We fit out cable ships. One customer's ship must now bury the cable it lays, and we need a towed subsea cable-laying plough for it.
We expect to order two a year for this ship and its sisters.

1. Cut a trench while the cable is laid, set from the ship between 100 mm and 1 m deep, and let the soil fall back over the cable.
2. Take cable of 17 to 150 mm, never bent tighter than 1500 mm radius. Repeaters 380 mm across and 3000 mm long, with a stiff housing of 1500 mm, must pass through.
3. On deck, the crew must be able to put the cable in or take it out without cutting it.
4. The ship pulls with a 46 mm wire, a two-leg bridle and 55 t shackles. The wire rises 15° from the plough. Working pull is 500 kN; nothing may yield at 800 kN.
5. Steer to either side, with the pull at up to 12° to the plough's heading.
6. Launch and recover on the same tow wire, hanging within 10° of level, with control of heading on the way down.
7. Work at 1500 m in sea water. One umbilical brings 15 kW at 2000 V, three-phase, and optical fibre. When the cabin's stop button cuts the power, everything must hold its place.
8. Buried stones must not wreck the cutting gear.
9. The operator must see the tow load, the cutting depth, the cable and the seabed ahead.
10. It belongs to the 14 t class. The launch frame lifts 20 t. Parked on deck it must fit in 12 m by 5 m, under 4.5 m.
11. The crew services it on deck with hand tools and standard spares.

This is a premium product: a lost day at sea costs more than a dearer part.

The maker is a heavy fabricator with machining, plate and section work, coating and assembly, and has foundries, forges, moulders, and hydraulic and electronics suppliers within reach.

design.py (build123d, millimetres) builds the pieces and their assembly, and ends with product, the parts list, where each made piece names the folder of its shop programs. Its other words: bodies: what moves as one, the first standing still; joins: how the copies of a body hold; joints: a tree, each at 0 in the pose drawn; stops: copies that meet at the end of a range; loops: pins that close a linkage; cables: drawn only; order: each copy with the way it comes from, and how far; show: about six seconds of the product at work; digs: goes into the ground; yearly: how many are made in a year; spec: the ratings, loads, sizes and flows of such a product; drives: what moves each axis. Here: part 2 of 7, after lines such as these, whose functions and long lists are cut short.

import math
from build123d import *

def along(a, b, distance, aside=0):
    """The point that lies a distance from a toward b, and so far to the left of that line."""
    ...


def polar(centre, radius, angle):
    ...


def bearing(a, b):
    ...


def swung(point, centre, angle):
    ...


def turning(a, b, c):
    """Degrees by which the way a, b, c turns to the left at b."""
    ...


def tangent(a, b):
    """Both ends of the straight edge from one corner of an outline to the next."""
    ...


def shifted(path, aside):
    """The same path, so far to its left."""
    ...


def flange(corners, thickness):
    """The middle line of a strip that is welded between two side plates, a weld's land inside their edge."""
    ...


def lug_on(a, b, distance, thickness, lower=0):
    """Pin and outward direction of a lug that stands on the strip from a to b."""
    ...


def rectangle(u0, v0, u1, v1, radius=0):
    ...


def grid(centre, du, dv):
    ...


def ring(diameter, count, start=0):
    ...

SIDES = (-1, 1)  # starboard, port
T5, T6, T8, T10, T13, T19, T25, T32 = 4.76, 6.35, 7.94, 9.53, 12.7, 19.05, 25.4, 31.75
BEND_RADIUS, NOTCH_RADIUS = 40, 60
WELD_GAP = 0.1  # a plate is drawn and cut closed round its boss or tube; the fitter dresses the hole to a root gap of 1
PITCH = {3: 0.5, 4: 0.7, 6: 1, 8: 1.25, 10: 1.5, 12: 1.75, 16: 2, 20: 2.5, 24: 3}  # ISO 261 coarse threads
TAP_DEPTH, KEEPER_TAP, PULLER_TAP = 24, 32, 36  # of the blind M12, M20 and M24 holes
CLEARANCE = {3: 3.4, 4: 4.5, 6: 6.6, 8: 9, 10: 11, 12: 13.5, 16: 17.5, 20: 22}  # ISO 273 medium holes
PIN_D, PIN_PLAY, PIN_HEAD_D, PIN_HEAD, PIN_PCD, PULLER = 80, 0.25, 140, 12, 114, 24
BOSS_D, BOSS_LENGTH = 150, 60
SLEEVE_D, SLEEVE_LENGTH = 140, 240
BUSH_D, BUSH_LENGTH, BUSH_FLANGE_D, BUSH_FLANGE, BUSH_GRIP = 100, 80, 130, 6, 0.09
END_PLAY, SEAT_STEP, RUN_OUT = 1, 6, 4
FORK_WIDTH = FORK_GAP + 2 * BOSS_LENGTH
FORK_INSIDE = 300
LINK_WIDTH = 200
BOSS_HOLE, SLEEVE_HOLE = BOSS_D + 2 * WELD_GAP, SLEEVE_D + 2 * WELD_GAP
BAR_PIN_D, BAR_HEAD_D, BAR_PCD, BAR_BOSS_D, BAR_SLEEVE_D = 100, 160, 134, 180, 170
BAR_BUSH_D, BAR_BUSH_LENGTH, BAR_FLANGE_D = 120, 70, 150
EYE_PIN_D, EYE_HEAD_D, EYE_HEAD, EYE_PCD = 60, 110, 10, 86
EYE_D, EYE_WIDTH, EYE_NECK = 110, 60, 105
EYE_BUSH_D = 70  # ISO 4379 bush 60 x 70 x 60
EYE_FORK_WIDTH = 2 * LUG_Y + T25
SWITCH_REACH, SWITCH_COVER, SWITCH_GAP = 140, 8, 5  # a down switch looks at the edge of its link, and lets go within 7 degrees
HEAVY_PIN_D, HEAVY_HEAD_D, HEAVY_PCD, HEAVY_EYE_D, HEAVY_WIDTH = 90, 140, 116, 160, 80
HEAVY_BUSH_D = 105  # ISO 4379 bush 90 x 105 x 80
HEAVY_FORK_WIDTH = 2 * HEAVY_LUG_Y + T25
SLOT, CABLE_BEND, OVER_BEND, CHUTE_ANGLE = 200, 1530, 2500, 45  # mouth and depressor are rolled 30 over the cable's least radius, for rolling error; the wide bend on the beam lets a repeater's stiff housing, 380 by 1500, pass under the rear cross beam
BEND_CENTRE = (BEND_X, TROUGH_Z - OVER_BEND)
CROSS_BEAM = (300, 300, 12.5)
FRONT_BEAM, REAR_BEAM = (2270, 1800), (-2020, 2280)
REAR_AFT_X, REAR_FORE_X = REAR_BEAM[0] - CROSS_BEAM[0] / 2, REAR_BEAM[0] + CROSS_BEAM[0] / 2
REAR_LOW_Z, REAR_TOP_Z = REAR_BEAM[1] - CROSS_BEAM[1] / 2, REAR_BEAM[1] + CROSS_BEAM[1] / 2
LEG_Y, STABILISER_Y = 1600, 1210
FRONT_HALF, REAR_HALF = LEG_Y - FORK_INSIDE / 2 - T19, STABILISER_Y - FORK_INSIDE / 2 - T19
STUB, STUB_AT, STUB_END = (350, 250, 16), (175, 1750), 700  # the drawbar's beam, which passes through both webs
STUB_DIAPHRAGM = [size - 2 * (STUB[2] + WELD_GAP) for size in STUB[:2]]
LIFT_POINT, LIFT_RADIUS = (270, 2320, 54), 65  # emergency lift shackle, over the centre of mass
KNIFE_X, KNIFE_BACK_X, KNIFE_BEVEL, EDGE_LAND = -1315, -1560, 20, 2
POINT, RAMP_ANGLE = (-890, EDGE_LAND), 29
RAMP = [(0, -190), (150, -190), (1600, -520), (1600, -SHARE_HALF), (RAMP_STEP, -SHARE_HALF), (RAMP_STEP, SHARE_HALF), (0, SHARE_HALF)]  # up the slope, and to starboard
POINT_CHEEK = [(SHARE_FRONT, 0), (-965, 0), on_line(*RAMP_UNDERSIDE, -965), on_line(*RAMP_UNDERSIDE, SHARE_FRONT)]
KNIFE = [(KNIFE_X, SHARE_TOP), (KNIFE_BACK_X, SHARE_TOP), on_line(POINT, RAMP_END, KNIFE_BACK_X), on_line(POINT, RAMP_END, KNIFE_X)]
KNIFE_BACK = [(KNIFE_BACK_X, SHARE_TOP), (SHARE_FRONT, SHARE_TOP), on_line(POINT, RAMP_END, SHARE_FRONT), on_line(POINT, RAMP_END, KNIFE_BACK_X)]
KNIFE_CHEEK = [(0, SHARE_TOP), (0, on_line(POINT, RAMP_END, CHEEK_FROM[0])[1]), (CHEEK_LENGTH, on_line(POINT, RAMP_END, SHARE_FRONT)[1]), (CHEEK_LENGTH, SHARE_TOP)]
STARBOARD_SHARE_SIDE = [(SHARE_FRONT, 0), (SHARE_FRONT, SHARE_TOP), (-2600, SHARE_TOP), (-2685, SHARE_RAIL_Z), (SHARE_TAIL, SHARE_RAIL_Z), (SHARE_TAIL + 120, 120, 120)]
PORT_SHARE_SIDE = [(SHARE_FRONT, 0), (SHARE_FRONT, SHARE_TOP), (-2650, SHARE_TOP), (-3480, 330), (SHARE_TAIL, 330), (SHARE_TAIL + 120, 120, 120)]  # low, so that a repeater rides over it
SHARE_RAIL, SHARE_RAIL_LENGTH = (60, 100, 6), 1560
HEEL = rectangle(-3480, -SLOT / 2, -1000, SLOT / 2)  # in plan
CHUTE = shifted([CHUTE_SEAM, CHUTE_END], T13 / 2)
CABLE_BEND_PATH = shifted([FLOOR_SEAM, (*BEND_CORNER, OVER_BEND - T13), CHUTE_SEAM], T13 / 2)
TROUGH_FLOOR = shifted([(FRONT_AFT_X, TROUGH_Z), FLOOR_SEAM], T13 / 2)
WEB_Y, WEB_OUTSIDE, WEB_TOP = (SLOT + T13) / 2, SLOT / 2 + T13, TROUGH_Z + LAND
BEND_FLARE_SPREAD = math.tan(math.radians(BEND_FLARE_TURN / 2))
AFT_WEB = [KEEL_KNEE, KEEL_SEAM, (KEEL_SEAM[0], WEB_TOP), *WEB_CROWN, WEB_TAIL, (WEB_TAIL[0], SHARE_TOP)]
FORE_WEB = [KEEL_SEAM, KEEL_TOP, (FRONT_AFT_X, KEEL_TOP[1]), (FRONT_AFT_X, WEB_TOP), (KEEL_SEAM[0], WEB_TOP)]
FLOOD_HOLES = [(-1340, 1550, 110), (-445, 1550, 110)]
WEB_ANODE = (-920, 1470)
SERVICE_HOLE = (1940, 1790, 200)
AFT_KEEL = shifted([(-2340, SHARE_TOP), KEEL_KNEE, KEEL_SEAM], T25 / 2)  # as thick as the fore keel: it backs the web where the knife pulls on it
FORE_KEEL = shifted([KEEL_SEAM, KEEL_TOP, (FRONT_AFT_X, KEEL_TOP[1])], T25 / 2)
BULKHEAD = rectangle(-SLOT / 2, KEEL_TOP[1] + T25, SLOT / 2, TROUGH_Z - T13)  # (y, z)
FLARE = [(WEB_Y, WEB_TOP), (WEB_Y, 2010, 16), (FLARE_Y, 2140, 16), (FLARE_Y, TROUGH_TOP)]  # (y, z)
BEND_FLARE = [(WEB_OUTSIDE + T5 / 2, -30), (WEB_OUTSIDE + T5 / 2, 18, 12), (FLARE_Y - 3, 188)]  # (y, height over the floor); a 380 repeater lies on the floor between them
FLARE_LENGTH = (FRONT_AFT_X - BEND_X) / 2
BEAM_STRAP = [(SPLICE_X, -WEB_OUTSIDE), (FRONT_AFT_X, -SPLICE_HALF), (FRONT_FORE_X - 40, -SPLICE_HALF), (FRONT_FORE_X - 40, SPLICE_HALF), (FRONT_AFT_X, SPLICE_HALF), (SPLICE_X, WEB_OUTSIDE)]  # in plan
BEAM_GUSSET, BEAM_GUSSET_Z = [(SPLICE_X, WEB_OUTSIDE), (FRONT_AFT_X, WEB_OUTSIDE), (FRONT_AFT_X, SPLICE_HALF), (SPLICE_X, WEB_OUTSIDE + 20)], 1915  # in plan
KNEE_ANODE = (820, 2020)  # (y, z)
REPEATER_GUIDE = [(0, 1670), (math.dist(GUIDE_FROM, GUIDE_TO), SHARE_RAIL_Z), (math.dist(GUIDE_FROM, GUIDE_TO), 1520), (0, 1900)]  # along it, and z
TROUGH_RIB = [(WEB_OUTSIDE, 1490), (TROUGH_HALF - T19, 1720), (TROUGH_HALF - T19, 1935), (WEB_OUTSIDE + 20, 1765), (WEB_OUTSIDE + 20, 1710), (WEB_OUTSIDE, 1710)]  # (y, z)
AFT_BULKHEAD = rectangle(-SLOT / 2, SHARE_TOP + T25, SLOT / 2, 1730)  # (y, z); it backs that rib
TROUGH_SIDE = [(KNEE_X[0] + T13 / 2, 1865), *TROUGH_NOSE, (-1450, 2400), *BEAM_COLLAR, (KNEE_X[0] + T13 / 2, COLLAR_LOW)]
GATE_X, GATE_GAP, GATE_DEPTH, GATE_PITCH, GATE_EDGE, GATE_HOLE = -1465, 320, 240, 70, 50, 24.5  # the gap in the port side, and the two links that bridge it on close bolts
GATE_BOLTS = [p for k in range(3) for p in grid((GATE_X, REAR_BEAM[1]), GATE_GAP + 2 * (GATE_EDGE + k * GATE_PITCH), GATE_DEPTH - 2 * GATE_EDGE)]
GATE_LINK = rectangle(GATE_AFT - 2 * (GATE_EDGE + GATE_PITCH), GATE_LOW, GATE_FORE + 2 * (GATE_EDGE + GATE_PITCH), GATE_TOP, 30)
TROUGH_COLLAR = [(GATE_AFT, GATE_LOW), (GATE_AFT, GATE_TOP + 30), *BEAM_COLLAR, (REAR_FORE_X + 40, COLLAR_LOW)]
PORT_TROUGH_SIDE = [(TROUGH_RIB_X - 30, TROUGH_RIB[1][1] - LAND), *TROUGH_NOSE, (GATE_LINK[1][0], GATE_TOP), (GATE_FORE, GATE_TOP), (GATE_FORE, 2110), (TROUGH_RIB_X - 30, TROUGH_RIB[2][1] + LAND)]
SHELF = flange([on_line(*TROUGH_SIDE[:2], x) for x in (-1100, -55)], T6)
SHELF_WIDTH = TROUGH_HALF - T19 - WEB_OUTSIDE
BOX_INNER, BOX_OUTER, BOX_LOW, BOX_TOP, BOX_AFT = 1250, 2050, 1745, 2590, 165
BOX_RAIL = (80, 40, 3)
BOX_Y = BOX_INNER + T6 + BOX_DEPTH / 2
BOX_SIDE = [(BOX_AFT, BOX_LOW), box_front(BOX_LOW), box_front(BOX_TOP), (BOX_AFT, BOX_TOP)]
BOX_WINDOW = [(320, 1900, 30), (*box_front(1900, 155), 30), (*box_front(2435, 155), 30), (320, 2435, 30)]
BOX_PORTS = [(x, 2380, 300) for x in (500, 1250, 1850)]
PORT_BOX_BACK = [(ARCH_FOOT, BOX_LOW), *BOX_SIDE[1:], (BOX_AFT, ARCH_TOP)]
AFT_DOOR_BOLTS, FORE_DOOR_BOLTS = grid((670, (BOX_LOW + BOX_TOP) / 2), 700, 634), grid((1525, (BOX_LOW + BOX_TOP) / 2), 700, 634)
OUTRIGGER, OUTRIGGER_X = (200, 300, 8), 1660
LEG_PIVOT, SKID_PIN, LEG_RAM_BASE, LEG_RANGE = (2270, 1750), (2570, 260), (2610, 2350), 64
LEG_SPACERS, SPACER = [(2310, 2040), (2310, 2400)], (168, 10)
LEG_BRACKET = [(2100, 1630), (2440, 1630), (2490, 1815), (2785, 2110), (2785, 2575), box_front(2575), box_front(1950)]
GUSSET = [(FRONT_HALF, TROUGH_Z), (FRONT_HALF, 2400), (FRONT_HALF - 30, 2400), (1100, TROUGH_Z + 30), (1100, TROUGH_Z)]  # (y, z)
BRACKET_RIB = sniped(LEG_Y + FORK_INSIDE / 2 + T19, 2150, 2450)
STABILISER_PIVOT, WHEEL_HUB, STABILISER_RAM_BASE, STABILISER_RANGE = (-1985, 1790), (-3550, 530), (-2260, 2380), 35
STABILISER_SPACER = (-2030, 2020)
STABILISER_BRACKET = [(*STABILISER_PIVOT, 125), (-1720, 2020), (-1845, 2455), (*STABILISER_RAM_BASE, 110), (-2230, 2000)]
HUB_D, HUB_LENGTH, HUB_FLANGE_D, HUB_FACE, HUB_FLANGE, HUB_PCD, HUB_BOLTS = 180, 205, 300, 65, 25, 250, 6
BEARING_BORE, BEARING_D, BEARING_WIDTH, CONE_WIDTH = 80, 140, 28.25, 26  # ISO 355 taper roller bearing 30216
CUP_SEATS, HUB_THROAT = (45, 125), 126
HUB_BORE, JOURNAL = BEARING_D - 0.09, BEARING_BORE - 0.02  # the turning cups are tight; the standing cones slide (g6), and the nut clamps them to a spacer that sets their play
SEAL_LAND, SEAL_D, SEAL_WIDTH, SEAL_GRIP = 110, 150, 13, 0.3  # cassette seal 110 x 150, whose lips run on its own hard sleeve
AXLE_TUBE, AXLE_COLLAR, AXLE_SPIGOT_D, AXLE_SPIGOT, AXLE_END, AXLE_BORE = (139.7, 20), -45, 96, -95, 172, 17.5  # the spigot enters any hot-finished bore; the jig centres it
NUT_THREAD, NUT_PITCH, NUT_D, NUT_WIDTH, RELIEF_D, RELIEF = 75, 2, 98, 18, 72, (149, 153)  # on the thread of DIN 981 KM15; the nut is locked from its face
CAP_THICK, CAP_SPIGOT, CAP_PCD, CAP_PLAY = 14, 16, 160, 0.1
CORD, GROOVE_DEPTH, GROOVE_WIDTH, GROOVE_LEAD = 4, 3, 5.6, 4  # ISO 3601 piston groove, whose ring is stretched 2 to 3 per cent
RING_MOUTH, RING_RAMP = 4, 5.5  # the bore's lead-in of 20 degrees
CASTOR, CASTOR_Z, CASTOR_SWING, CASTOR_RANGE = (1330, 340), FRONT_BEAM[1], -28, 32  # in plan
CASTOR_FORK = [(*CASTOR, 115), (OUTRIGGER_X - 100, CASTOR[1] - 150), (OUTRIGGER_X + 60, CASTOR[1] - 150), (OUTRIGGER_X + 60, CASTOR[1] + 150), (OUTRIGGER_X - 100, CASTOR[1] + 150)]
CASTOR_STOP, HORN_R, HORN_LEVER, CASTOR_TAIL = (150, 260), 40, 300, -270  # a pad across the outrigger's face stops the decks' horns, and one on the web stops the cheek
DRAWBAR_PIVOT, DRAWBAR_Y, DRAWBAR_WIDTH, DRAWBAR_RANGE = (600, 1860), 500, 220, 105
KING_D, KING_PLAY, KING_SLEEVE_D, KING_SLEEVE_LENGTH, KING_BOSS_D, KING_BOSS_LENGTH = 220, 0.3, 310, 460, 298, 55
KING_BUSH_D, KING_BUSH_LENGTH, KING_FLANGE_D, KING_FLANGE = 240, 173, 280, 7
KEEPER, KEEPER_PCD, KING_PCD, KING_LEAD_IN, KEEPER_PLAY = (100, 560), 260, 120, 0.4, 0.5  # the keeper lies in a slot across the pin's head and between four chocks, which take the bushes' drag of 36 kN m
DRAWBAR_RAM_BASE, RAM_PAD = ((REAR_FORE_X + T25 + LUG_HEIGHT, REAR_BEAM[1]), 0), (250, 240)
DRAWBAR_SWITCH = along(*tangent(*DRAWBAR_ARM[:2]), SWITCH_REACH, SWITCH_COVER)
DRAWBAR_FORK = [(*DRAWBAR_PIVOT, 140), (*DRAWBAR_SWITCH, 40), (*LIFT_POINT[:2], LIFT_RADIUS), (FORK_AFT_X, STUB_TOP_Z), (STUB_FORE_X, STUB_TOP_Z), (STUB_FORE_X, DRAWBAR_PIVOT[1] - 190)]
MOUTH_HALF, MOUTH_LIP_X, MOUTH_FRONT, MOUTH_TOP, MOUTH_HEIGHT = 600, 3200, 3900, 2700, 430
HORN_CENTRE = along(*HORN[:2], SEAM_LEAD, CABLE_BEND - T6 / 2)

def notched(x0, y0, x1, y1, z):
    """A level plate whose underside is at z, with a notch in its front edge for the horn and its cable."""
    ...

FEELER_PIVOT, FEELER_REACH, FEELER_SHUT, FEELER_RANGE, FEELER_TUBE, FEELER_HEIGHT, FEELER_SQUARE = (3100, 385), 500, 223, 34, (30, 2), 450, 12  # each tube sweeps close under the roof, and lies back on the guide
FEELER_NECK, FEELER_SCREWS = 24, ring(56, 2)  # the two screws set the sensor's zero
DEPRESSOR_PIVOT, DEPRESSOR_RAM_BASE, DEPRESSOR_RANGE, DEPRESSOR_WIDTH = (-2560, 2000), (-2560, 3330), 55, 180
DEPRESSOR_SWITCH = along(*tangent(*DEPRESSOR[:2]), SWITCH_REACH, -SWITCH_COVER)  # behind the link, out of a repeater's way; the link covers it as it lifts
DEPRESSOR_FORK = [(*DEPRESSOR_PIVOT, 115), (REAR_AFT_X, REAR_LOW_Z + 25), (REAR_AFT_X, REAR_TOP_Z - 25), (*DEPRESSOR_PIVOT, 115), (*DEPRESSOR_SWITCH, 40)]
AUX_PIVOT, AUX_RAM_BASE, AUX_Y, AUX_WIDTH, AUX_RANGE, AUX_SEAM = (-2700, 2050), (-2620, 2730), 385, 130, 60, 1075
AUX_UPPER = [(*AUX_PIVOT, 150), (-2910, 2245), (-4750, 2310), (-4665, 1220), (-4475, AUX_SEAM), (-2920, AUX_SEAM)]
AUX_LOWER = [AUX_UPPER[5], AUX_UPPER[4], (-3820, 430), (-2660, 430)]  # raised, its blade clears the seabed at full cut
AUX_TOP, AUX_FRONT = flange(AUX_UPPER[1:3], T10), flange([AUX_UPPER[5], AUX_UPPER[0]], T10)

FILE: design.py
AUX_TAIL, AUX_SOLE = flange([along(*AUX_UPPER[2:4], 30), *AUX_UPPER[3:5]], T10), flange([along(*AUX_LOWER[1:3], 10), AUX_LOWER[2], along(AUX_LOWER[3], AUX_LOWER[2], 30)], T10)
AUX_EYE = lug_on(*AUX_TOP, 1490, T10)
AUX_PAD = [(-3830, 1960, 150), (-4150, 1615), (-2980, 1795), (-2980, 2060)]
BLADE_LENGTH, BLADE_WIDTH, BLADE_LEAD, BLADE_WING = 720, 280, 50, 420  # its wing ends below a repeater's way
BLADE = [(0, -BLADE_WIDTH / 2), (BLADE_LENGTH, -BLADE_WIDTH / 2), (BLADE_LENGTH, AUX_WIDTH - BLADE_WIDTH / 2), (BLADE_WING + 150, AUX_WIDTH - BLADE_WIDTH / 2), (BLADE_WING, BLADE_WIDTH / 2), (0, BLADE_WIDTH / 2)]
AUX_FORK = [(*AUX_PIVOT, 120), (REAR_AFT_X, REAR_LOW_Z + 25), (REAR_AFT_X, REAR_TOP_Z), (REAR_FORE_X - 25, REAR_TOP_Z), (REAR_FORE_X - 25, REAR_TOP_Z + 40), (*AUX_RAM_BASE, 110)]  # a saddle on the beam

# Tower on the rear cross beam
MAST, MAST_FOOT, MAST_TOP = (200, FORK_INSIDE, 8), (250, 380), 3430
MAST_FORK = [(*DEPRESSOR_RAM_BASE, 110), (REAR_BEAM[0] - 100, 3050), (REAR_BEAM[0] + 60, 3050), (REAR_BEAM[0] + 60, MAST_TOP - 20)]
MAST_CAP = rectangle(REAR_BEAM[0] - 130, -330, REAR_BEAM[0] + 200, 330, 30)  # in plan
COMPASS_AT, MAST_CAMERA_AT, MAST_LAMP_AT = (REAR_BEAM[0] + 135, 0), (REAR_BEAM[0], 260), (REAR_BEAM[0], -260)
JIB, JIB_ROOT, JIB_Y, JIB_LENGTH, JIB_SLOPE = (160, 100, 6), (REAR_BEAM[0] + MAST[0] / 2 + T13, 2730), -340, 850, 12  # it stands beside the route, clear of a repeater's rising tail
JIB_TIP = polar(JIB_ROOT, JIB_LENGTH, -JIB_SLOPE)
JIB_FOOT = rectangle(JIB_Y - 65, JIB_ROOT[1] - 110, 110, JIB_ROOT[1] + 110, 15)  # (y, z)
JIB_END = rectangle(-65, -95, 125, 95, 15)
COUNTER_Y, COUNTER_BASE, COUNTER_THICK, COUNTER_BOLTS, COUNTER_ARM, COUNTER_D, COUNTER_WIDTH, COUNTER_RANGE = -250, 100, 70, 50, 590, 300, 184, 70  # the wheel fills the slot, so no cable passes beside it
COUNTER_PIVOT = along(JIB_TIP, JIB_ROOT, COUNTER_BASE / 2)
COUNTER_HOLES = [(COUNTER_Y - JIB_Y, way * COUNTER_BOLTS / 2) for way in SIDES]
COUNTER_SPAN = math.dist(COUNTER_PIVOT, BEND_CENTRE)
COUNTER_ANGLE = bearing(COUNTER_PIVOT, BEND_CENTRE) - math.degrees(math.acos((COUNTER_SPAN ** 2 + COUNTER_ARM ** 2 - (OVER_BEND + COUNTER_D / 2) ** 2) / (2 * COUNTER_SPAN * COUNTER_ARM)))  # its wheel rests on the bend
POST, POST_AT, POST_TOP = (120, 120, 8), (-2085, -950), 3630  # in plan
POST_CAP = rectangle(POST_AT[0] - 125, POST_AT[1] - 90, POST_AT[0] + 125, POST_AT[1] + 90, 20)
TERMINATION_FEET, TERMINATION_FOOT, TERMINATION_Z, SOCKET_DEPTH, SOCKET_WIDTH, SOCKET_RANGE = (180, 120), 25, 85, 70, 60, 180  # four M20 bolts; the socket swings from astern to ahead on the load pin
TIE_FROM, TIE_TO = (-FORK_INSIDE / 2 - T19, 3300), (POST_AT[1] + POST[1] / 2, 3560)  # (y, z); it holds the post's head to the mast
GUARD, GUARD_X, GUARD_LOW, GUARD_TOP, GUARD_RAIL_Z = (70, 70, 5), -1750, 2180, 3280, 3150
BRACE_FROM, BRACE_TO = (GUARD_X - GUARD[0] / 2, GUARD_TOP - 45), (POST_AT[0] + POST[0] / 2, 3565)
BRACE, GUARD_STUB = (50, 50, 5), (150, 50, 5)
STAY, STAY_FROM, STAY_TO = (48.3, 5), (GUARD_X + GUARD[0] / 2, POST_AT[1], BRACE_FROM[1]), (BOX_AFT, -1950, 2550)
STAY_MITRE = math.degrees(math.acos((STAY_TO[0] - STAY_FROM[0]) / math.dist(STAY_FROM, STAY_TO)))
PEDESTAL, THRUSTER_Z, DUCT_D, DUCT_BORE, DUCT_LENGTH, THRUSTER_FOOT = (200, 200, 6), 3130, 600, 500, 260, 330
THRUSTER_AT, THRUSTER_TURN = (REAR_BEAM[0], STABILISER_Y), 25  # in plan; turned so that its jet passes ahead of the mast
PEDESTAL_TOP = THRUSTER_Z - THRUSTER_FOOT - T13
PEDESTAL_CAP = rectangle(-170, -140, 170, 140, 20)
THRUSTER_BOLTS = (280, 160)

# Camera cages
BAR, HOOP_BEND = (40, 40, 3), 120
CAGE_X, CAGE_Y, CAGE_TAIL, CAGE_TOP, CAGE_HOOPS, CAGE_SHELF_Z = (3450, 3900), (-580, 310), 3170, 3820, (3220, 3520, 3800), 2880
CAGE_FOOT = MOUTH_TOP + T10
CAGE_SHELF = notched(CAGE_X[0] - 100, CAGE_Y[0] + BAR[0] / 2, CAGE_X[1] + BAR[0] / 2, CAGE_Y[1] - BAR[0] / 2, CAGE_SHELF_Z)
CAGE_BRACE = (CAGE_X[0] + BAR[0] / 2, 2910), (CAGE_X[1] - BAR[0] / 2, 3130)
CAGE_BACK_Y, CAGE_BAY = (-330, 60), 230
HORN_STAY = (CAGE_X[1] + BAR[0] / 2, CAGE_HOOPS[-1]), polar(HORN_CENTRE, CABLE_BEND - T6 - 0.15, -math.degrees(math.asin((HORN_CENTRE[1] - CAGE_HOOPS[-1]) / (CABLE_BEND - T6))))
FRONT_HEAD, SONARS, CAGE_LAMPS = (3580, -290), [(3850, -490), (3850, 230)], [(3800, -400), (3800, 230)]  # in plan; the lamps stand on the deck
REAR_CAGE_X, REAR_CAGE_Y, REAR_CAGE_TOP, REAR_CAGE_HOOPS, REAR_SHELF_Z = (-2480, POST_AT[0] - POST[0] / 2 - BAR[0] / 2), (-1210, -690), 3610, (3480, 3590), 2990  # its width clears the camera at full pan and tilt
REAR_CAGE_TAIL = -2600
REAR_SHELF = rectangle(REAR_CAGE_TAIL - 20, REAR_CAGE_Y[0] - 35, POST_AT[0] - POST[0] / 2, REAR_CAGE_Y[1] + 35, 20)
REAR_HEAD = (-2395, POST_AT[1])
HEAD_BASE, HEAD_TILT_Z, HEAD_BAR_Z, HEAD_SPREAD, HEAD_BOLTS, PAN_RANGE, TILT_RANGE = 70, 190, 260, 125, 80, 170, 45

# Valve tanks. Each is full of oil, and a hose from the compensated reservoir holds it half a bar above the sea
TANK, TANK_HEIGHT, TANK_PLATE, TANK_BOLTS, TANK_FEET = (340, 340, 6), 470, 420, 384, (380, 380)
GASKET, GASKET_STOP, GASKET_STOP_D = 2.5, 2, 20  # ISO 7089 M10 washers in its bolt holes hold the squeeze at a fifth
TANK_LID_Z = T19 + TANK_HEIGHT + T13 + GASKET_STOP
LID_BOLTS = [(i * TANK_BOLTS / 2, j * TANK_BOLTS / 2) for i in (-1, 0, 1) for j in (-1, 0, 1) if i or j]
VALVE_BOLTS, VALVE_PORT_D, VALVE_PORT_HEIGHT = (250, 200), 28, 40
LID_FITTING, LID_PLUGS, FITTING_HEIGHT = (70, 140), [(-70, 140), (-70, -140)], 35  # it is filled by one plug and bled by the other
VALVE_PORTS = [(i * 60, j * 60) for i in (-1.5, -0.5, 0.5, 1.5) for j in (-1.5, -0.5, 0.5, 1.5)]
REAR_TANK, FRONT_TANK = (REAR_BEAM[0], -600), (1640, -BOX_Y)  # in plan
TANK_SEAT = rectangle(REAR_TANK[0] - 340, REAR_TANK[1] - 225, REAR_TANK[0] + 225, REAR_TANK[1] + 225, 20)
SOUNDER_AT = (REAR_TANK[0] - 280, REAR_TANK[1] - 100)

# Power pack and electronics pod
MOTOR_AT, MOTOR_FEET, MOTOR_Z, RESERVOIR_AT, RESERVOIR_FEET, RESERVOIR_Z = (915, 1425), (400, 260), 190, (1690, 1738), (400, 300), 290
TRANSFORMER_AT, TRANSFORMER_FEET = (1160, -BOX_Y - 150), (160, 160)
POD_AT, POD_Z, POD_CLAMPS, POD_CLAMP_WIDTH, POD_CLAMP_FEET = (640, -BOX_Y), 150, 260, 50, 220
POD_D, POD_BORE, POD_CORE, POD_LENGTH, POD_PCD, POD_CAP, POD_SPIGOT = 220, 190, 186, 420, 205, 25, 20
POD_BAND_D, POD_BAND = 226, POD_CLAMPS - POD_CLAMP_WIDTH - 1  # its shoulders stand between the clamps
POD_PLAY = 0.2  # hard anodising takes up 0.08 of it
POD_SOCKETS, SOCKET_THREAD = [(-55, 25), (0, 25), (55, 25), (-40, 65), (0, 65), (40, 65)], 16  # mains, fibre, and four for 24 V
POD_RELIEF = (72, 0)
TRAY_WIDTH, TRAY_LENGTH, TRAY_DROP, TRAY_LEG, TRAY_BOLTS, TRAY_BOLT_DROP = 140, 235, -20, 36, 60, 24
TRAY = [(0, 0), (TRAY_LENGTH, 0, 6), (TRAY_LENGTH, -TRAY_LEG)]
BOARD_SIZE, BOARD_THICK, BOARD_HOLES, BOARD_X, STANDOFF = (170, 130), 1.6, (160, 120), 100, 20
JUNCTION, JUNCTION_FEET, FRONT_JUNCTION, REAR_JUNCTION = (420, 140, 110), 380, (1100, -1345), (REAR_BEAM[0], 700)  # in plan
JUNCTION_SOCKETS, JUNCTION_SOCKET_HEIGHT = [((i - 4.5) * 38, j * 30) for i in range(10) for j in SIDES], 30
JUNCTION_SEAT = rectangle(REAR_JUNCTION[0] - 220, REAR_JUNCTION[1] - 80, REAR_JUNCTION[0] + 220, REAR_JUNCTION[1] + 80, 20)
SUPPLY, SUPPLY_FEET, SUPPLY_EAR = (110, 120, 60), 134, 3  # it is screwed to the blank cap, which takes its weight and its heat
MUX, MUX_X, MUX_FEET = (120, 112, 30), 100, 100
EARTH_AT, EARTH_WASHER = (210, 0), 0.5  # on the tray
BOARD_PLUGS = {"valves": -34, "sensors": 3, "bus": 27, "supply": 43}  # along the edge toward the pod's cap
PLUG_PEGS, PEG_INSET, PLUG_INSET = {"valves": (-11.35, 11.35), "sensors": (-8.35, 8.35), "bus": (0,), "supply": (0,)}, 4.68, 9  # Molex Micro-Fit 3.0, 43045

# Cylinders: bore, rod, barrel, pin to pin when shut, stroke, base eye, kilograms of barrel and of rod, end of the barrel, rod eye. An eye is (outside, seat, width)
WIDE_EYE, LIGHT_EYE, HEAVY_EYE = (BUSH_FLANGE_D, BUSH_D, SLEEVE_LENGTH), (EYE_D, EYE_BUSH_D, EYE_WIDTH), (HEAVY_EYE_D, HEAVY_BUSH_D, HEAVY_WIDTH)
RAMS = {
    "Leg": (160, 90, 190, 1280, 650, WIDE_EYE, 105, 70, 1170, HEAVY_EYE),
    "Stabiliser": (125, 70, 150, 1360, 370, WIDE_EYE, 80, 30, 1250, LIGHT_EYE),
    "Drawbar": (200, 110, 245, 1835, 795, HEAVY_EYE, 235, 115, 1545, HEAVY_EYE),  # right out, they hold the drawbar's nose clear of the bellmouth's roof
    "Steering": (160, 90, 190, 1080, 500, HEAVY_EYE, 85, 55, 970, HEAVY_EYE),
    "Disc": (100, 56, 125, 845, 95, LIGHT_EYE, 26, 16, 380, LIGHT_EYE),  # shut, it stops arm and disc short of the drawbar's beam and the port box
    "Depressor": (100, 56, 125, 1190, 316, WIDE_EYE, 52, 16, 800, LIGHT_EYE),  # right out, it holds the floating shoe clear of the chute
    "Auxiliary share": (110, 70, 135, 1140, 670, WIDE_EYE, 56, 34, 1030, LIGHT_EYE),
}
RAM_GLAND, RAM_PISTON, RAM_VALVE_X, RAM_VALVE, RAM_PORT_Y = 40, 40, 230, (120, 100, 50), 32
RAM_VALVE_TURN = {**dict.fromkeys(RAMS, 0), "Disc": 90}  # the disc's block lies on its side, to pass under the drawbar's fork
GLAND_BLOCK = (60, 70, 45)  # the drawbar cylinders' gland port
# Two cylinders must yield. On the full-bore side a reducing and relieving valve takes the overcentre valve's place, and holds this pressure in bar whichever way the rod moves;
# the feed ahead of it pilots the rod side open. The shoe then holds the cable down until its tension passes 16 kN, and the disc rides over a stone at 20 kN
FLOAT_BAR = {"Depressor": 100, "Disc": 140}
# Each stabiliser has both overcentre valves, and a poppet relief valve from its full bore to the rod side's hose: the wheel gives way at 55 kN, whether pump or ground presses it
PORT_RELIEF_BAR = 140
CARTRIDGES = {**{size: f"{size} float valve" for size in FLOAT_BAR}, "Stabiliser": "Stabiliser relief valve"}
FLOAT_THREAD, FLOAT_NECK, FLOAT_AT = 20, 30, (25, 30)  # ISO 7789 cavity M20 x 1.5 in the block's end, so far aside and over the barrel
STUD, STUD_LENGTH, SWITCH_THREAD = 8, 9, 18
AIMING_SCREWS, FOOT_TAP = ring(70, 2, 90), 14  # two screws set the heading of the compass and of each sonar
FLAP, FLAP_ROOT, FLAP_SWITCH = (450, 190), 32, 38  # a spring flap leaves the bend on a tangent; any cable in the slot presses it down over the share's switch, which is flush in the floor; degrees round the bend
FLAP_FRAME, SHARE_SWITCH = (Pos(*polar(BEND_CENTRE, radius, 90 + turn)) * Rot(0, 0, turn) * Rot(90, 0, 0) for radius, turn in ((OVER_BEND, FLAP_ROOT), (OVER_BEND - T13, FLAP_SWITCH)))  # in the side view, with z toward the bend's centre
SWITCH_HAND_HOLE, MOUTH_SWITCH = (-2020, 1290, 130), (2560, 0)
SHARE_PROBE, MOUTH_PROBE = 12.5, 9
DEPRESSOR_PROBE, DRAWBAR_PROBE = (round(T19 + (FORK_INSIDE - width) / 2 - SWITCH_GAP) for width in (DEPRESSOR_WIDTH, DRAWBAR_WIDTH))

# A hollow length that is closed at both ends floods through a hole, or the sea would crush it: its section, the wall's way, and the place along it
VENTS = {
    "Front cross beam": (CROSS_BEAM, (0, 1), 600), "Rear cross beam": (CROSS_BEAM, (0, 1), REAR_HALF), "Outrigger": (OUTRIGGER, (-1, 0), 1000),
    "Mast": (MAST, (-1, 0), 40), "Umbilical post": (POST, (-1, 0), 40), "Thruster pedestal": (PEDESTAL, (-1, 0), 40), "Counter jib": (JIB, (1, 0), 800),
    "Bracket box": (CROSS_BEAM, (0, 1), FORK_INSIDE / 2), "Post tie": (GUARD, (1, 0), 100), "Horn stay": (BAR, (0, 1), 60),
    "Guard stub": (GUARD_STUB, (-1, 0), 40), "Guard rail": (BRACE, (-1, 0), 40), "Guard brace": (BRACE, (0, 1), 100), "Box rear post": (BOX_RAIL, (1, 0), 40), "Box front post": (BOX_RAIL, (-1, 0), 40),
    "Cage cross bar": (BAR, (0, 1), 100), "Rear cage cross bar": (BAR, (0, 1), 100), "Cage brace": (BAR, (1, 0), 100),
}


# Sketches that many pieces share. A plate is drawn flat, about the first corner of its outline, and a sawn length stands on z.
def local(point, corners):
    return point[0] - corners[0][0], point[1] - corners[0][1]


def outline(corners, holes=()):
    """The face of a plate, with round holes (u, v, diameter)."""
    edges = [[local(p, corners) for p in tangent(a, b)] for a, b in zip(corners, [*corners[1:], corners[0]])]
    with BuildSketch() as sketch:
        with BuildLine():
            for (start, end), (onward, _) in zip(edges, [*edges[1:], edges[0]]):
                Line(start, end)
                if math.dist(end, onward) > 0.001:
                    TangentArc(end, onward, tangent=polar((0, 0), 1, bearing(start, end)))
        make_face()
        for hole in holes:
            with Locations(local(hole, corners)):
                Circle(hole[2] / 2, mode=Mode.SUBTRACT)
    return sketch.sketch


def band(path, thickness):
    """The edge of a strip along its middle line; a corner (u, v, r) is bent to that inside radius."""
    faces = {way: [local(p, path) for p in shifted(path, way * thickness / 2)] for way in SIDES}
    with BuildSketch() as sketch:
        with BuildLine():
            for way, points in faces.items():
                start = points[0]
                for k in range(1, len(path) - 1):
                    turn = turning(*path[k - 1:k + 2])
                    radius = (*path[k], BEND_RADIUS)[2] + (thickness if way * turn < 0 else 0)
                    lead = radius * math.tan(math.radians(abs(turn) / 2))
                    bend_in, bend_out = along(points[k], points[k - 1], lead), along(points[k], points[k + 1], lead)
                    Line(start, bend_in)
                    TangentArc(bend_in, bend_out, tangent=polar((0, 0), 1, bearing(start, bend_in)))
                    start = bend_out
                Line(start, points[-1])
            for end in (0, -1):
                Line(faces[-1][end], faces[1][end])
        make_face()
    return sketch.sketch


def corner_edges(part, corners, points):
    """The edges through a plate at those corners of its outline."""
    return [part.edges().filter_by(Axis.Z).sort_by_distance(local(point, corners))[0] for point in points]


def hollow(section):
    """A hollow section: (width, height, wall) with corners of twice the wall, or (diameter, wall)."""
    *size, wall = section
    with BuildSketch() as sketch:
        if len(size) == 1:
            Circle(size[0] / 2)
            Circle(size[0] / 2 - wall, mode=Mode.SUBTRACT)
        else:
            RectangleRounded(*size, 2 * wall)
            RectangleRounded(size[0] - 2 * wall, size[1] - 2 * wall, wall, mode=Mode.SUBTRACT)
    return sketch.sketch


def beam_hole(section, centre, corners):
    """The opening in a plate through which a hollow section passes."""
    with BuildSketch() as sketch:
        with Locations(local(centre, corners)):
            RectangleRounded(section[0] + 2 * WELD_GAP, section[1] + 2 * WELD_GAP, 2 * section[2] + WELD_GAP)
    return sketch.sketch


def mitre(z, angle):
    """A saw cut through the axis at z, which rises toward +x by the angle."""
    return Plane(origin=(0, 0, z), z_dir=(-math.sin(math.radians(angle)), 0, math.cos(math.radians(angle))))


def bent_tube(path, radius):
    """The middle line of a bent tube, from its first point."""
    with BuildLine() as line:
        FilletPolyline(*[local(p, path) for p in path], radius=radius)
    return line.line


def half_section(profile):
    """The half section of a turned piece, from its corners (diameter, z)."""
    with BuildSketch(Plane.XZ) as sketch:
        Polygon(*[(d / 2, z) for d, z in profile], align=None)
    return sketch.sketch


def tapped(size, depth):
    """A blind tapped hole down from z = 0, with the tap drill's run-on and point."""
    core, floor = round(size - PITCH[size], 1), -depth - 3 * PITCH[size]
    with BuildPart() as hole:
        revolve(half_section([(0, 0), (size, 0), (size, -depth), (core, -depth), (core, floor), (0, floor - 0.3 * core)]), Axis.Z)
    return hole.part


def vent(name):
    """The flood hole of a hollow length: its mouth, the way in, its diameter and the wall."""
    (width, height, wall), (u, v), z = VENTS[name]
    return (u * width / 2, v * height / 2, z), (-u, -v, 0), 20 if min(width, height) >= 100 else 8, wall


def flood_hole(name):
    mouth, way, diameter, wall = vent(name)
    with BuildPart() as hole:
        with BuildSketch(Plane(origin=mouth, z_dir=way)):
            Circle(diameter / 2)
        extrude(amount=wall)
    return hole.part


def sized(points, diameter):
    return [(*p, diameter) for p in points]


def offset_from(centre, points):
    return [(centre[0] + u, centre[1] + v) for u, v in points]


def plain_ring(outside, bore, length, edge=1):
    """The profile of a ring from z = 0, with its edges broken."""
    return [(bore + 2 * edge, 0), (outside - 2 * edge, 0), (outside, edge), (outside, length - edge), (outside - 2 * edge, length), (bore + 2 * edge, length), (bore, length - edge), (bore, edge)]


def seated_ring(outside, seat, length, depth, ground=False):
    """The profile of a sleeve from z = 0, with a seat for a bush in each end. A ground seat ends in a relief."""
    foot = [(seat, depth - RUN_OUT), (seat + 1, depth - RUN_OUT), (seat + 1, depth)] if ground else [(seat, depth)]
    bore = [(seat + 2, 0), (seat, 1), *foot, (seat - SEAT_STEP, depth)]
    return [(outside - 2, 0), (outside, 1), (outside, length - 1), (outside - 2, length), *[(d, length - z) for d, z in bore], *bore[::-1]]


def flanged_bush(bore, outside, length, flange_d, flange_thick):
    """Its flange lies on z = 0; the body is pressed in toward -z."""
    return [(bore + 2, -length), (outside - 2, -length), (outside + BUSH_GRIP, 3 - length), (outside + BUSH_GRIP, 0), (flange_d, 0), (flange_d, flange_thick), (bore + 2, flange_thick), (bore, flange_thick - 1), (bore, 1 - length)]


def flanged_pin(diameter, length, head_d, head):
    """Its head lies on z = 0; the shank has a lead-in of 15 degrees, and a relief for the grinding wheel under the head."""
    shank, neck = diameter - PIN_PLAY, diameter - 1
    return [(0, -length), (diameter - 3, -length), (shank, 5 - length), (shank, -RUN_OUT), (neck, -RUN_OUT), (neck, 0), (head_d, 0), (head_d, head - 1), (head_d - 2, head), (0, head)]


def groove_span(spigot):
    """Where a cap's O-ring groove begins and ends."""
    return GROOVE_LEAD - spigot, GROOVE_LEAD + GROOVE_WIDTH - spigot


def end_cap(bore, play, spigot, outside, thick):
    """A cap whose flange lies on z = 0, and whose spigot carries an O-ring."""
    (low, high), land, root = groove_span(spigot), bore - play, bore - 2 * GROOVE_DEPTH
    return [(0, -spigot), (bore - 2, -spigot), (land, 2 - spigot), (land, low), (root, low), (root, high), (land, high), (land, 0), (outside, 0), (outside, thick - 1), (outside - 2, thick), (0, thick)]


BOSS = plain_ring(BOSS_D, PIN_D, BOSS_LENGTH)
SLEEVE = plain_ring(SLEEVE_D, BUSH_D, SLEEVE_LENGTH)
BUSH = flanged_bush(PIN_D, BUSH_D, BUSH_LENGTH, BUSH_FLANGE_D, BUSH_FLANGE)
PIN = flanged_pin(PIN_D, FORK_WIDTH, PIN_HEAD_D, PIN_HEAD)
EYE_PIN = flanged_pin(EYE_PIN_D, round(EYE_FORK_WIDTH + 6), EYE_HEAD_D, EYE_HEAD)
HEAVY_PIN = flanged_pin(HEAVY_PIN_D, round(HEAVY_FORK_WIDTH + 6), HEAVY_HEAD_D, EYE_HEAD)
BAR_BOSS = plain_ring(BAR_BOSS_D, BAR_PIN_D, BOSS_LENGTH)
BAR_SLEEVE = seated_ring(BAR_SLEEVE_D, BAR_BUSH_D, SLEEVE_LENGTH, BAR_BUSH_LENGTH + 2)
BAR_BUSH = flanged_bush(BAR_PIN_D, BAR_BUSH_D, BAR_BUSH_LENGTH, BAR_FLANGE_D, BUSH_FLANGE)
BAR_PIN = flanged_pin(BAR_PIN_D, FORK_WIDTH, BAR_HEAD_D, PIN_HEAD)
KING_BOSS = plain_ring(KING_BOSS_D, KING_D, KING_BOSS_LENGTH)
KING_SLEEVE = seated_ring(KING_SLEEVE_D, KING_BUSH_D, KING_SLEEVE_LENGTH, KING_BUSH_LENGTH + 5, ground=True)
KING_BUSH = flanged_bush(KING_D, KING_BUSH_D, KING_BUSH_LENGTH, KING_FLANGE_D, KING_FLANGE)
KEEPER_BOLTS = ring(KING_PCD, 2, 90) + ring(KEEPER_PCD, 2, 90)
HUB = [(SEAL_D + 2, 0), (HUB_D - 2, 0), (HUB_D, 1), (HUB_D, HUB_FACE - HUB_FLANGE), (HUB_FLANGE_D, HUB_FACE - HUB_FLANGE), (HUB_FLANGE_D, HUB_FACE), (HUB_D, HUB_FACE), (HUB_D, HUB_LENGTH - 1), (HUB_D - 2, HUB_LENGTH),
       (BEARING_D + RING_MOUTH, HUB_LENGTH), (HUB_BORE, HUB_LENGTH - RING_RAMP), (HUB_BORE, CUP_SEATS[1]), (HUB_THROAT, CUP_SEATS[1]), (HUB_THROAT, CUP_SEATS[0]), (HUB_BORE, CUP_SEATS[0]),
       (HUB_BORE, SEAL_WIDTH + 3), (BEARING_D + 2, SEAL_WIDTH), (SEAL_D, SEAL_WIDTH), (SEAL_D, 2)]
CONE_SEAT, NUT_Z = CUP_SEATS[0] - BEARING_WIDTH, CUP_SEATS[1] + BEARING_WIDTH
AXLE = [(AXLE_BORE, AXLE_SPIGOT), (AXLE_SPIGOT_D - 4, AXLE_SPIGOT), (AXLE_SPIGOT_D, AXLE_SPIGOT + 2), (AXLE_SPIGOT_D, AXLE_COLLAR), (AXLE_TUBE[0], AXLE_COLLAR), (AXLE_TUBE[0], -8), (SEAL_LAND, -8), (SEAL_LAND, CONE_SEAT - 4), (SEAL_LAND - 12, CONE_SEAT),
        (JOURNAL, CONE_SEAT), (JOURNAL, RELIEF[0] - 2), (BEARING_BORE - 2, RELIEF[0]), (RELIEF_D, RELIEF[0]), (RELIEF_D, RELIEF[1]), (NUT_THREAD, RELIEF[1]), (NUT_THREAD, AXLE_END - 1.5), (NUT_THREAD - 3, AXLE_END), (AXLE_BORE, AXLE_END)]
CONE_FACES = CONE_SEAT + CONE_WIDTH, NUT_Z - CONE_WIDTH
CONE_SPACER = plain_ring(96, BEARING_BORE + 0.2, CONE_FACES[1] - CONE_FACES[0], 0.5)
HUB_CAP = end_cap(HUB_BORE, CAP_PLAY, CAP_SPIGOT, HUB_D, CAP_THICK)
POD_LAND = POD_SPIGOT + 5
POD_SEAT = (POD_LENGTH - POD_BAND) / 2
POD_TUBE = [(POD_BORE + RING_MOUTH, 0), (POD_D, 0), (POD_D, POD_SEAT), (POD_BAND_D, POD_SEAT), (POD_BAND_D, POD_SEAT + POD_BAND), (POD_D, POD_SEAT + POD_BAND), (POD_D, POD_LENGTH), (POD_BORE + RING_MOUTH, POD_LENGTH), (POD_BORE, POD_LENGTH - RING_RAMP),
            (POD_BORE, POD_LENGTH - POD_LAND), (POD_CORE, POD_LENGTH - POD_LAND), (POD_CORE, POD_LAND), (POD_BORE, POD_LAND), (POD_BORE, RING_RAMP)]
POD_END = end_cap(POD_BORE, POD_PLAY, POD_SPIGOT, POD_D, POD_CAP)
LINK_INSIDE = LINK_WIDTH - 2 * T10
FEELER_ARM = [(0, 0, 30), (FEELER_REACH, 0, 30)]
FEELER_HOLES = [(*FEELER_PIVOT, FEELER_NECK + 0.5), *sized([swung(p, FEELER_PIVOT, FEELER_SHUT) for p in offset_from(FEELER_PIVOT, FEELER_SCREWS)], CLEARANCE[6])]
GUARD_STUB_LENGTH, GUARD_RAIL_LENGTH = GUARD_X - GUARD[0] / 2 - REAR_FORE_X, GUARD_X - GUARD[0] / 2 - POST_AT[0] - POST[0] / 2
CAGE_HOOP = [(CAGE_X[1] + BAR[0] / 2, CAGE_Y[0] - BAR[0]), (CAGE_TAIL, CAGE_Y[0] - BAR[0]), (CAGE_TAIL, CAGE_Y[1] + BAR[0]), (CAGE_X[1] + BAR[0] / 2, CAGE_Y[1] + BAR[0])]
REAR_HOOP = [(REAR_CAGE_X[1] + BAR[0] / 2, REAR_CAGE_Y[0] - BAR[0]), (REAR_CAGE_TAIL - BAR[0], REAR_CAGE_Y[0] - BAR[0]), (REAR_CAGE_TAIL - BAR[0], REAR_CAGE_Y[1] + BAR[0]), (REAR_CAGE_X[1] + BAR[0] / 2, REAR_CAGE_Y[1] + BAR[0])]
TANK_SQUARE = rectangle(-TANK_PLATE / 2, -TANK_PLATE / 2, TANK_PLATE / 2, TANK_PLATE / 2, 20)
TANK_MOUTH = TANK[0] - 2 * TANK[2] - 8
TANK_FOOT_HOLES, HEAD_FOOT_HOLES = grid((0, 0), *TANK_FEET), [(0, -HEAD_BOLTS / 2), (0, HEAD_BOLTS / 2)]
TANK_TOP_BOLTS = grid((0, 0), *VALVE_BOLTS) + LID_BOLTS
JUNCTION_FOOT_HOLES = [(way * JUNCTION_FEET / 2, 0) for way in SIDES]
POD_FEET = grid(POD_AT, POD_CLAMPS, POD_CLAMP_FEET)
TERMINATION_BOLTS = grid(POST_AT, *TERMINATION_FEET)
SUPPLY_HOLES = [(0, side * SUPPLY_FEET / 2) for side in SIDES]
LID_PORTS = [LID_FITTING, *LID_PLUGS]


def make_boss(profile, pcd):
    with BuildPart() as part:
        revolve(half_section(profile), Axis.Z)
        with Locations(*[(*p, BOSS_LENGTH) for p in ring(pcd, 2)]):
            add(tapped(12, TAP_DEPTH), mode=Mode.SUBTRACT)
    return part.part


def make_sleeve(profile, outside, length):
    """The room between its two bushes holds the grease, which leaves through them and flushes the sand out."""
    with BuildPart() as part:
        revolve(half_section(profile), Axis.Z)
        with BuildSketch(Plane(origin=(outside / 2, 0, length / 2), z_dir=(1, 0, 0))):
            Circle(10 / 2)  # M10 x 1, for a DIN 71412 grease nipple
        extrude(amount=-outside / 4, mode=Mode.SUBTRACT)
    return part.part


def make_bush(profile):
    with BuildPart() as part:
        revolve(half_section(profile), Axis.Z)
    return part.part


def make_pin(profile, pcd, screw, puller=None):
    """A main pin is drawn out by a jack on the thread in its head."""
    with BuildPart() as part:
        revolve(half_section(profile), Axis.Z)
        with Locations(*ring(pcd, 2)):
            Hole(CLEARANCE[screw] / 2)
        if puller:
            with Locations((0, 0, PIN_HEAD)):
                add(tapped(puller, PULLER_TAP), mode=Mode.SUBTRACT)
    return part.part


def make_lug(corners, bore, pcd):
    with BuildPart() as part:
        extrude(outline(corners, [(0, 0, bore), *sized(ring(pcd, 2), 8)]), T25 / 2, both=True)
    return part.part

# Share
def make_starboard_share_side():
    with BuildPart() as part:
        extrude(outline(STARBOARD_SHARE_SIDE), T19 / 2, both=True)
    return part.part


def make_port_share_side():
    with BuildPart() as part:
        extrude(outline(PORT_SHARE_SIDE), T19 / 2, both=True)
    return part.part


def make_share_rail():
    with BuildPart() as part:
        extrude(hollow(SHARE_RAIL), SHARE_RAIL_LENGTH)
    return part.part


def make_heel():
    with BuildPart() as part:
        extrude(outline(HEEL), T19 / 2, both=True)
    return part.part


def make_point_cheek():
    with BuildPart() as part:
        extrude(outline(POINT_CHEEK), T19 / 2, both=True)
    return part.part


def make_point_and_ramp():
    """The cutting edge is bevelled underneath, so that it lies on the trench's floor."""
    with BuildPart() as part:
        extrude(outline(RAMP), T25 / 2, both=True)
        split(bisect_by=Plane(origin=(0, 0, T25 / 2 - EDGE_LAND), z_dir=(math.sin(math.radians(RAMP_ANGLE)), 0, math.cos(math.radians(RAMP_ANGLE)))), keep=Keep.TOP)
    return part.part


def make_knife():
    """Bevelled to port, so that the starboard side of the share stays flat."""
    with BuildPart() as part:
        extrude(outline(KNIFE), T25 / 2, both=True)
        split(bisect_by=Plane(origin=(0, 0, T25 / 2 - EDGE_LAND), z_dir=(-math.sin(math.radians(KNIFE_BEVEL)), 0, math.cos(math.radians(KNIFE_BEVEL)))), keep=Keep.TOP)
    return part.part


def make_knife_back():
    with BuildPart() as part:
        extrude(outline(KNIFE_BACK), T19 / 2, both=True)
    return part.part


def make_knife_cheek():
    with BuildPart() as part:
        extrude(outline(KNIFE_CHEEK), T13 / 2, both=True)
    return part.part


def make_cable_chute():
    with BuildPart() as part:
        extrude(band(CHUTE, T13), SLOT / 2, both=True)
    return part.part


def make_cable_bend():
    with BuildPart() as part:
        extrude(band(CABLE_BEND_PATH, T13), SLOT / 2, both=True)
        with Locations(Pos(*local((0, 0), CABLE_BEND_PATH)) * SHARE_SWITCH):
            Cylinder(SWITCH_THREAD / 2, 3 * T13, mode=Mode.SUBTRACT)
    return part.part


def make_cable_flap():
    """Only its root is welded, and that weld is ground to a ramp. It lies flat under 400 N, at 200 MPa."""
    with BuildPart() as part:
        Box(*FLAP, T5)
    return part.part


def make_repeater_guide():
    with BuildPart() as part:
        extrude(outline(REPEATER_GUIDE), T13 / 2, both=True)
    return part.part

# Beam
def make_trough_floor():
    with BuildPart() as part:
        extrude(band(TROUGH_FLOOR, T13), SLOT / 2, both=True)
    return part.part


def make_aft_web():
    with BuildPart() as part:
        extrude(outline(AFT_WEB, FLOOD_HOLES), T13 / 2, both=True)
    return part.part


def make_starboard_aft_web():
    with BuildPart() as part:
        extrude(outline(AFT_WEB, [*FLOOD_HOLES, SWITCH_HAND_HOLE, (*WEB_ANODE, STUD)]), T13 / 2, both=True)
    return part.part

def make_fore_web():
    with BuildPart() as part:
        extrude(outline(FORE_WEB, [SERVICE_HOLE]), T13 / 2, both=True)
        extrude(beam_hole(STUB, STUB_AT, FORE_WEB), T13, both=True, mode=Mode.SUBTRACT)
    return part.part


def make_aft_keel():
    with BuildPart() as part:
        extrude(band(AFT_KEEL, T25), SLOT / 2, both=True)
    return part.part


def make_fore_keel():
    with BuildPart() as part:
        extrude(band(FORE_KEEL, T25), SLOT / 2, both=True)
    return part.part


def make_bulkhead():
    with BuildPart() as part:
        extrude(outline(BULKHEAD, [(0, CASTOR_Z, 80)]), T13 / 2, both=True)
    return part.part


def make_aft_bulkhead():
    with BuildPart() as part:
        extrude(outline(AFT_BULKHEAD, [(0, 1330, 80)]), T13 / 2, both=True)
    return part.part


def make_trough_flare():
    with BuildPart() as part:
        extrude(band(FLARE, T6), FLARE_LENGTH / 2, both=True)
    return part.part


def make_bend_flare():
    """Its ends are mitred toward the bend's centre."""
    with BuildPart() as part:
        extrude(band(BEND_FLARE, T5), OVER_BEND / 4, both=True)
        for way in SIDES:
            split(bisect_by=Plane(origin=(0, -OVER_BEND - BEND_FLARE[0][1], way * WELD_GAP / 2), z_dir=(0, BEND_FLARE_SPREAD, way)), keep=Keep.TOP)
    return part.part


def make_trough_rib():
    with BuildPart() as part:
        extrude(outline(TROUGH_RIB), T25 / 2, both=True)
    return part.part


def make_beam_strap():
    with BuildPart() as part:
        extrude(outline(BEAM_STRAP), T13 / 2, both=True)
    return part.part


def make_beam_gusset():
    with BuildPart() as part:
        extrude(outline(BEAM_GUSSET), T19 / 2, both=True)
    return part.part


def make_trough_side():
    with BuildPart() as part:
        extrude(outline(TROUGH_SIDE), T19 / 2, both=True)
        extrude(beam_hole(CROSS_BEAM, REAR_BEAM, TROUGH_SIDE), T19, both=True, mode=Mode.SUBTRACT)
        extrude(beam_hole(STUB, STUB_AT, TROUGH_SIDE), T19, both=True, mode=Mode.SUBTRACT)
    return part.part


def make_trough_collar():
    with BuildPart() as part:
        extrude(outline(TROUGH_COLLAR, sized(GATE_BOLTS, GATE_HOLE)), T19 / 2, both=True)
        extrude(beam_hole(CROSS_BEAM, REAR_BEAM, TROUGH_COLLAR), T19, both=True, mode=Mode.SUBTRACT)
    return part.part


def make_port_trough_side():
    with BuildPart() as part:
        extrude(outline(PORT_TROUGH_SIDE, sized(GATE_BOLTS, GATE_HOLE)), T19 / 2, both=True)
        extrude(beam_hole(STUB, STUB_AT, PORT_TROUGH_SIDE), T19, both=True, mode=Mode.SUBTRACT)
    return part.part


def make_inner_gate_link():
    with BuildPart() as part:
        extrude(outline(GATE_LINK, sized(GATE_BOLTS, GATE_HOLE)), T19 / 2, both=True)
    return part.part


def make_outer_gate_link():
    with BuildPart() as part:
        extrude(outline(GATE_LINK, sized(GATE_BOLTS, 24)), T19 / 2, both=True)
    return part.part


def make_trough_shelf():
    with BuildPart() as part:
        extrude(band(SHELF, T6), SHELF_WIDTH / 2, both=True)
    return part.part


def make_knee(corners):
    with BuildPart() as part:
        extrude(outline(corners, [(*KNEE_ANODE, STUD)]), T13 / 2, both=True)
    return part.part


def make_front_cross_beam():
    with BuildPart() as part:
        extrude(hollow(CROSS_BEAM), 2 * FRONT_HALF)
        add(flood_hole("Front cross beam"), mode=Mode.SUBTRACT)
    return part.part


def make_rear_cross_beam():
    with BuildPart() as part:
        extrude(hollow(CROSS_BEAM), 2 * REAR_HALF)
        add(flood_hole("Rear cross beam"), mode=Mode.SUBTRACT)
    return part.part


def make_drawbar_beam():
    with BuildPart() as part:
        extrude(hollow(STUB), 2 * STUB_END)
    return part.part


def make_beam_diaphragm():
    """It keeps the drawbar's beam square under the outer fork"""
    with BuildPart() as part:
        with BuildSketch():
            RectangleRounded(*STUB_DIAPHRAGM, STUB[2])
            Circle(120 / 2, mode=Mode.SUBTRACT)
        extrude(amount=T13 / 2, both=True)
    return part.part


def make_cylinder_pad():
    """It carries a pair of lugs out to the corners of the rear cross beam."""
    with BuildPart() as part:
        Box(*RAM_PAD, T25)
    return part.part


def make_outrigger():
    with BuildPart() as part:
        extrude(hollow(OUTRIGGER), BOX_INNER - WEB_OUTSIDE)
        add(flood_hole("Outrigger"), mode=Mode.SUBTRACT)
    return part.part


def make_drawbar_fork():
    with BuildPart() as part:
        extrude(outline(DRAWBAR_FORK, [(*DRAWBAR_PIVOT, BAR_BOSS_D + 2 * WELD_GAP), LIFT_POINT, (*DRAWBAR_SWITCH, SWITCH_THREAD)]), T19 / 2, both=True)
    return part.part


def make_leg_bracket():
    with BuildPart() as part:
        extrude(outline(LEG_BRACKET, [*sized([LEG_PIVOT, LEG_RAM_BASE], BOSS_HOLE), (*LEG_SPACERS[0], 110)]), T19 / 2, both=True)
    return part.part


def make_leg_gusset():
    with BuildPart() as part:
        extrude(outline(GUSSET), T13 / 2, both=True)
    return part.part


def make_bracket_rib():
    with BuildPart() as part:
        extrude(outline(BRACKET_RIB), T13 / 2, both=True)
    return part.part


def make_stabiliser_bracket():
    with BuildPart() as part:
        extrude(outline(STABILISER_BRACKET, [*sized([STABILISER_PIVOT, STABILISER_RAM_BASE], BOSS_HOLE), (*STABILISER_SPACER, 120)]), T19 / 2, both=True)
    return part.part


def make_bracket_spacer():
    with BuildPart() as part:
        extrude(hollow(SPACER), FORK_INSIDE)
    return part.part


def make_bracket_box():
    """It carries the rear cross beam on to the stabiliser's outer bracket"""
    with BuildPart() as part:
        extrude(hollow(CROSS_BEAM), FORK_INSIDE)
        add(flood_hole("Bracket box"), mode=Mode.SUBTRACT)
    return part.part


def make_castor_fork():
    with BuildPart() as part:
        extrude(outline(CASTOR_FORK, [(*CASTOR, BOSS_HOLE)]), T19 / 2, both=True)
    return part.part


def make_castor_stop():
    with BuildPart() as part:
        Box(*CASTOR_STOP, T32)
    return part.part


def make_depressor_fork():
    with BuildPart() as part:
        extrude(outline(DEPRESSOR_FORK, [(*DEPRESSOR_PIVOT, BOSS_HOLE), (*DEPRESSOR_SWITCH, SWITCH_THREAD)]), T19 / 2, both=True)
    return part.part


def make_auxiliary_share_fork():
    with BuildPart() as part:
        extrude(outline(AUX_FORK, sized([AUX_PIVOT, AUX_RAM_BASE], BOSS_HOLE)), T19 / 2, both=True)
    return part.part

# Side boxes
def make_box_face():
    with BuildPart() as part:
        extrude(outline(BOX_SIDE, sized(AFT_DOOR_BOLTS + FORE_DOOR_BOLTS, 8)), T10 / 2, both=True)
        extrude(Pos(*local(BOX_WINDOW[0], BOX_SIDE)) * outline(BOX_WINDOW), T10, both=True, mode=Mode.SUBTRACT)
    return part.part


def make_box_back():
    with BuildPart() as part:
        extrude(outline(BOX_SIDE, BOX_PORTS), T6 / 2, both=True)
    return part.part


def make_port_box_back():
    with BuildPart() as part:
        extrude(outline(PORT_BOX_BACK, BOX_PORTS), T6 / 2, both=True)
    return part.part
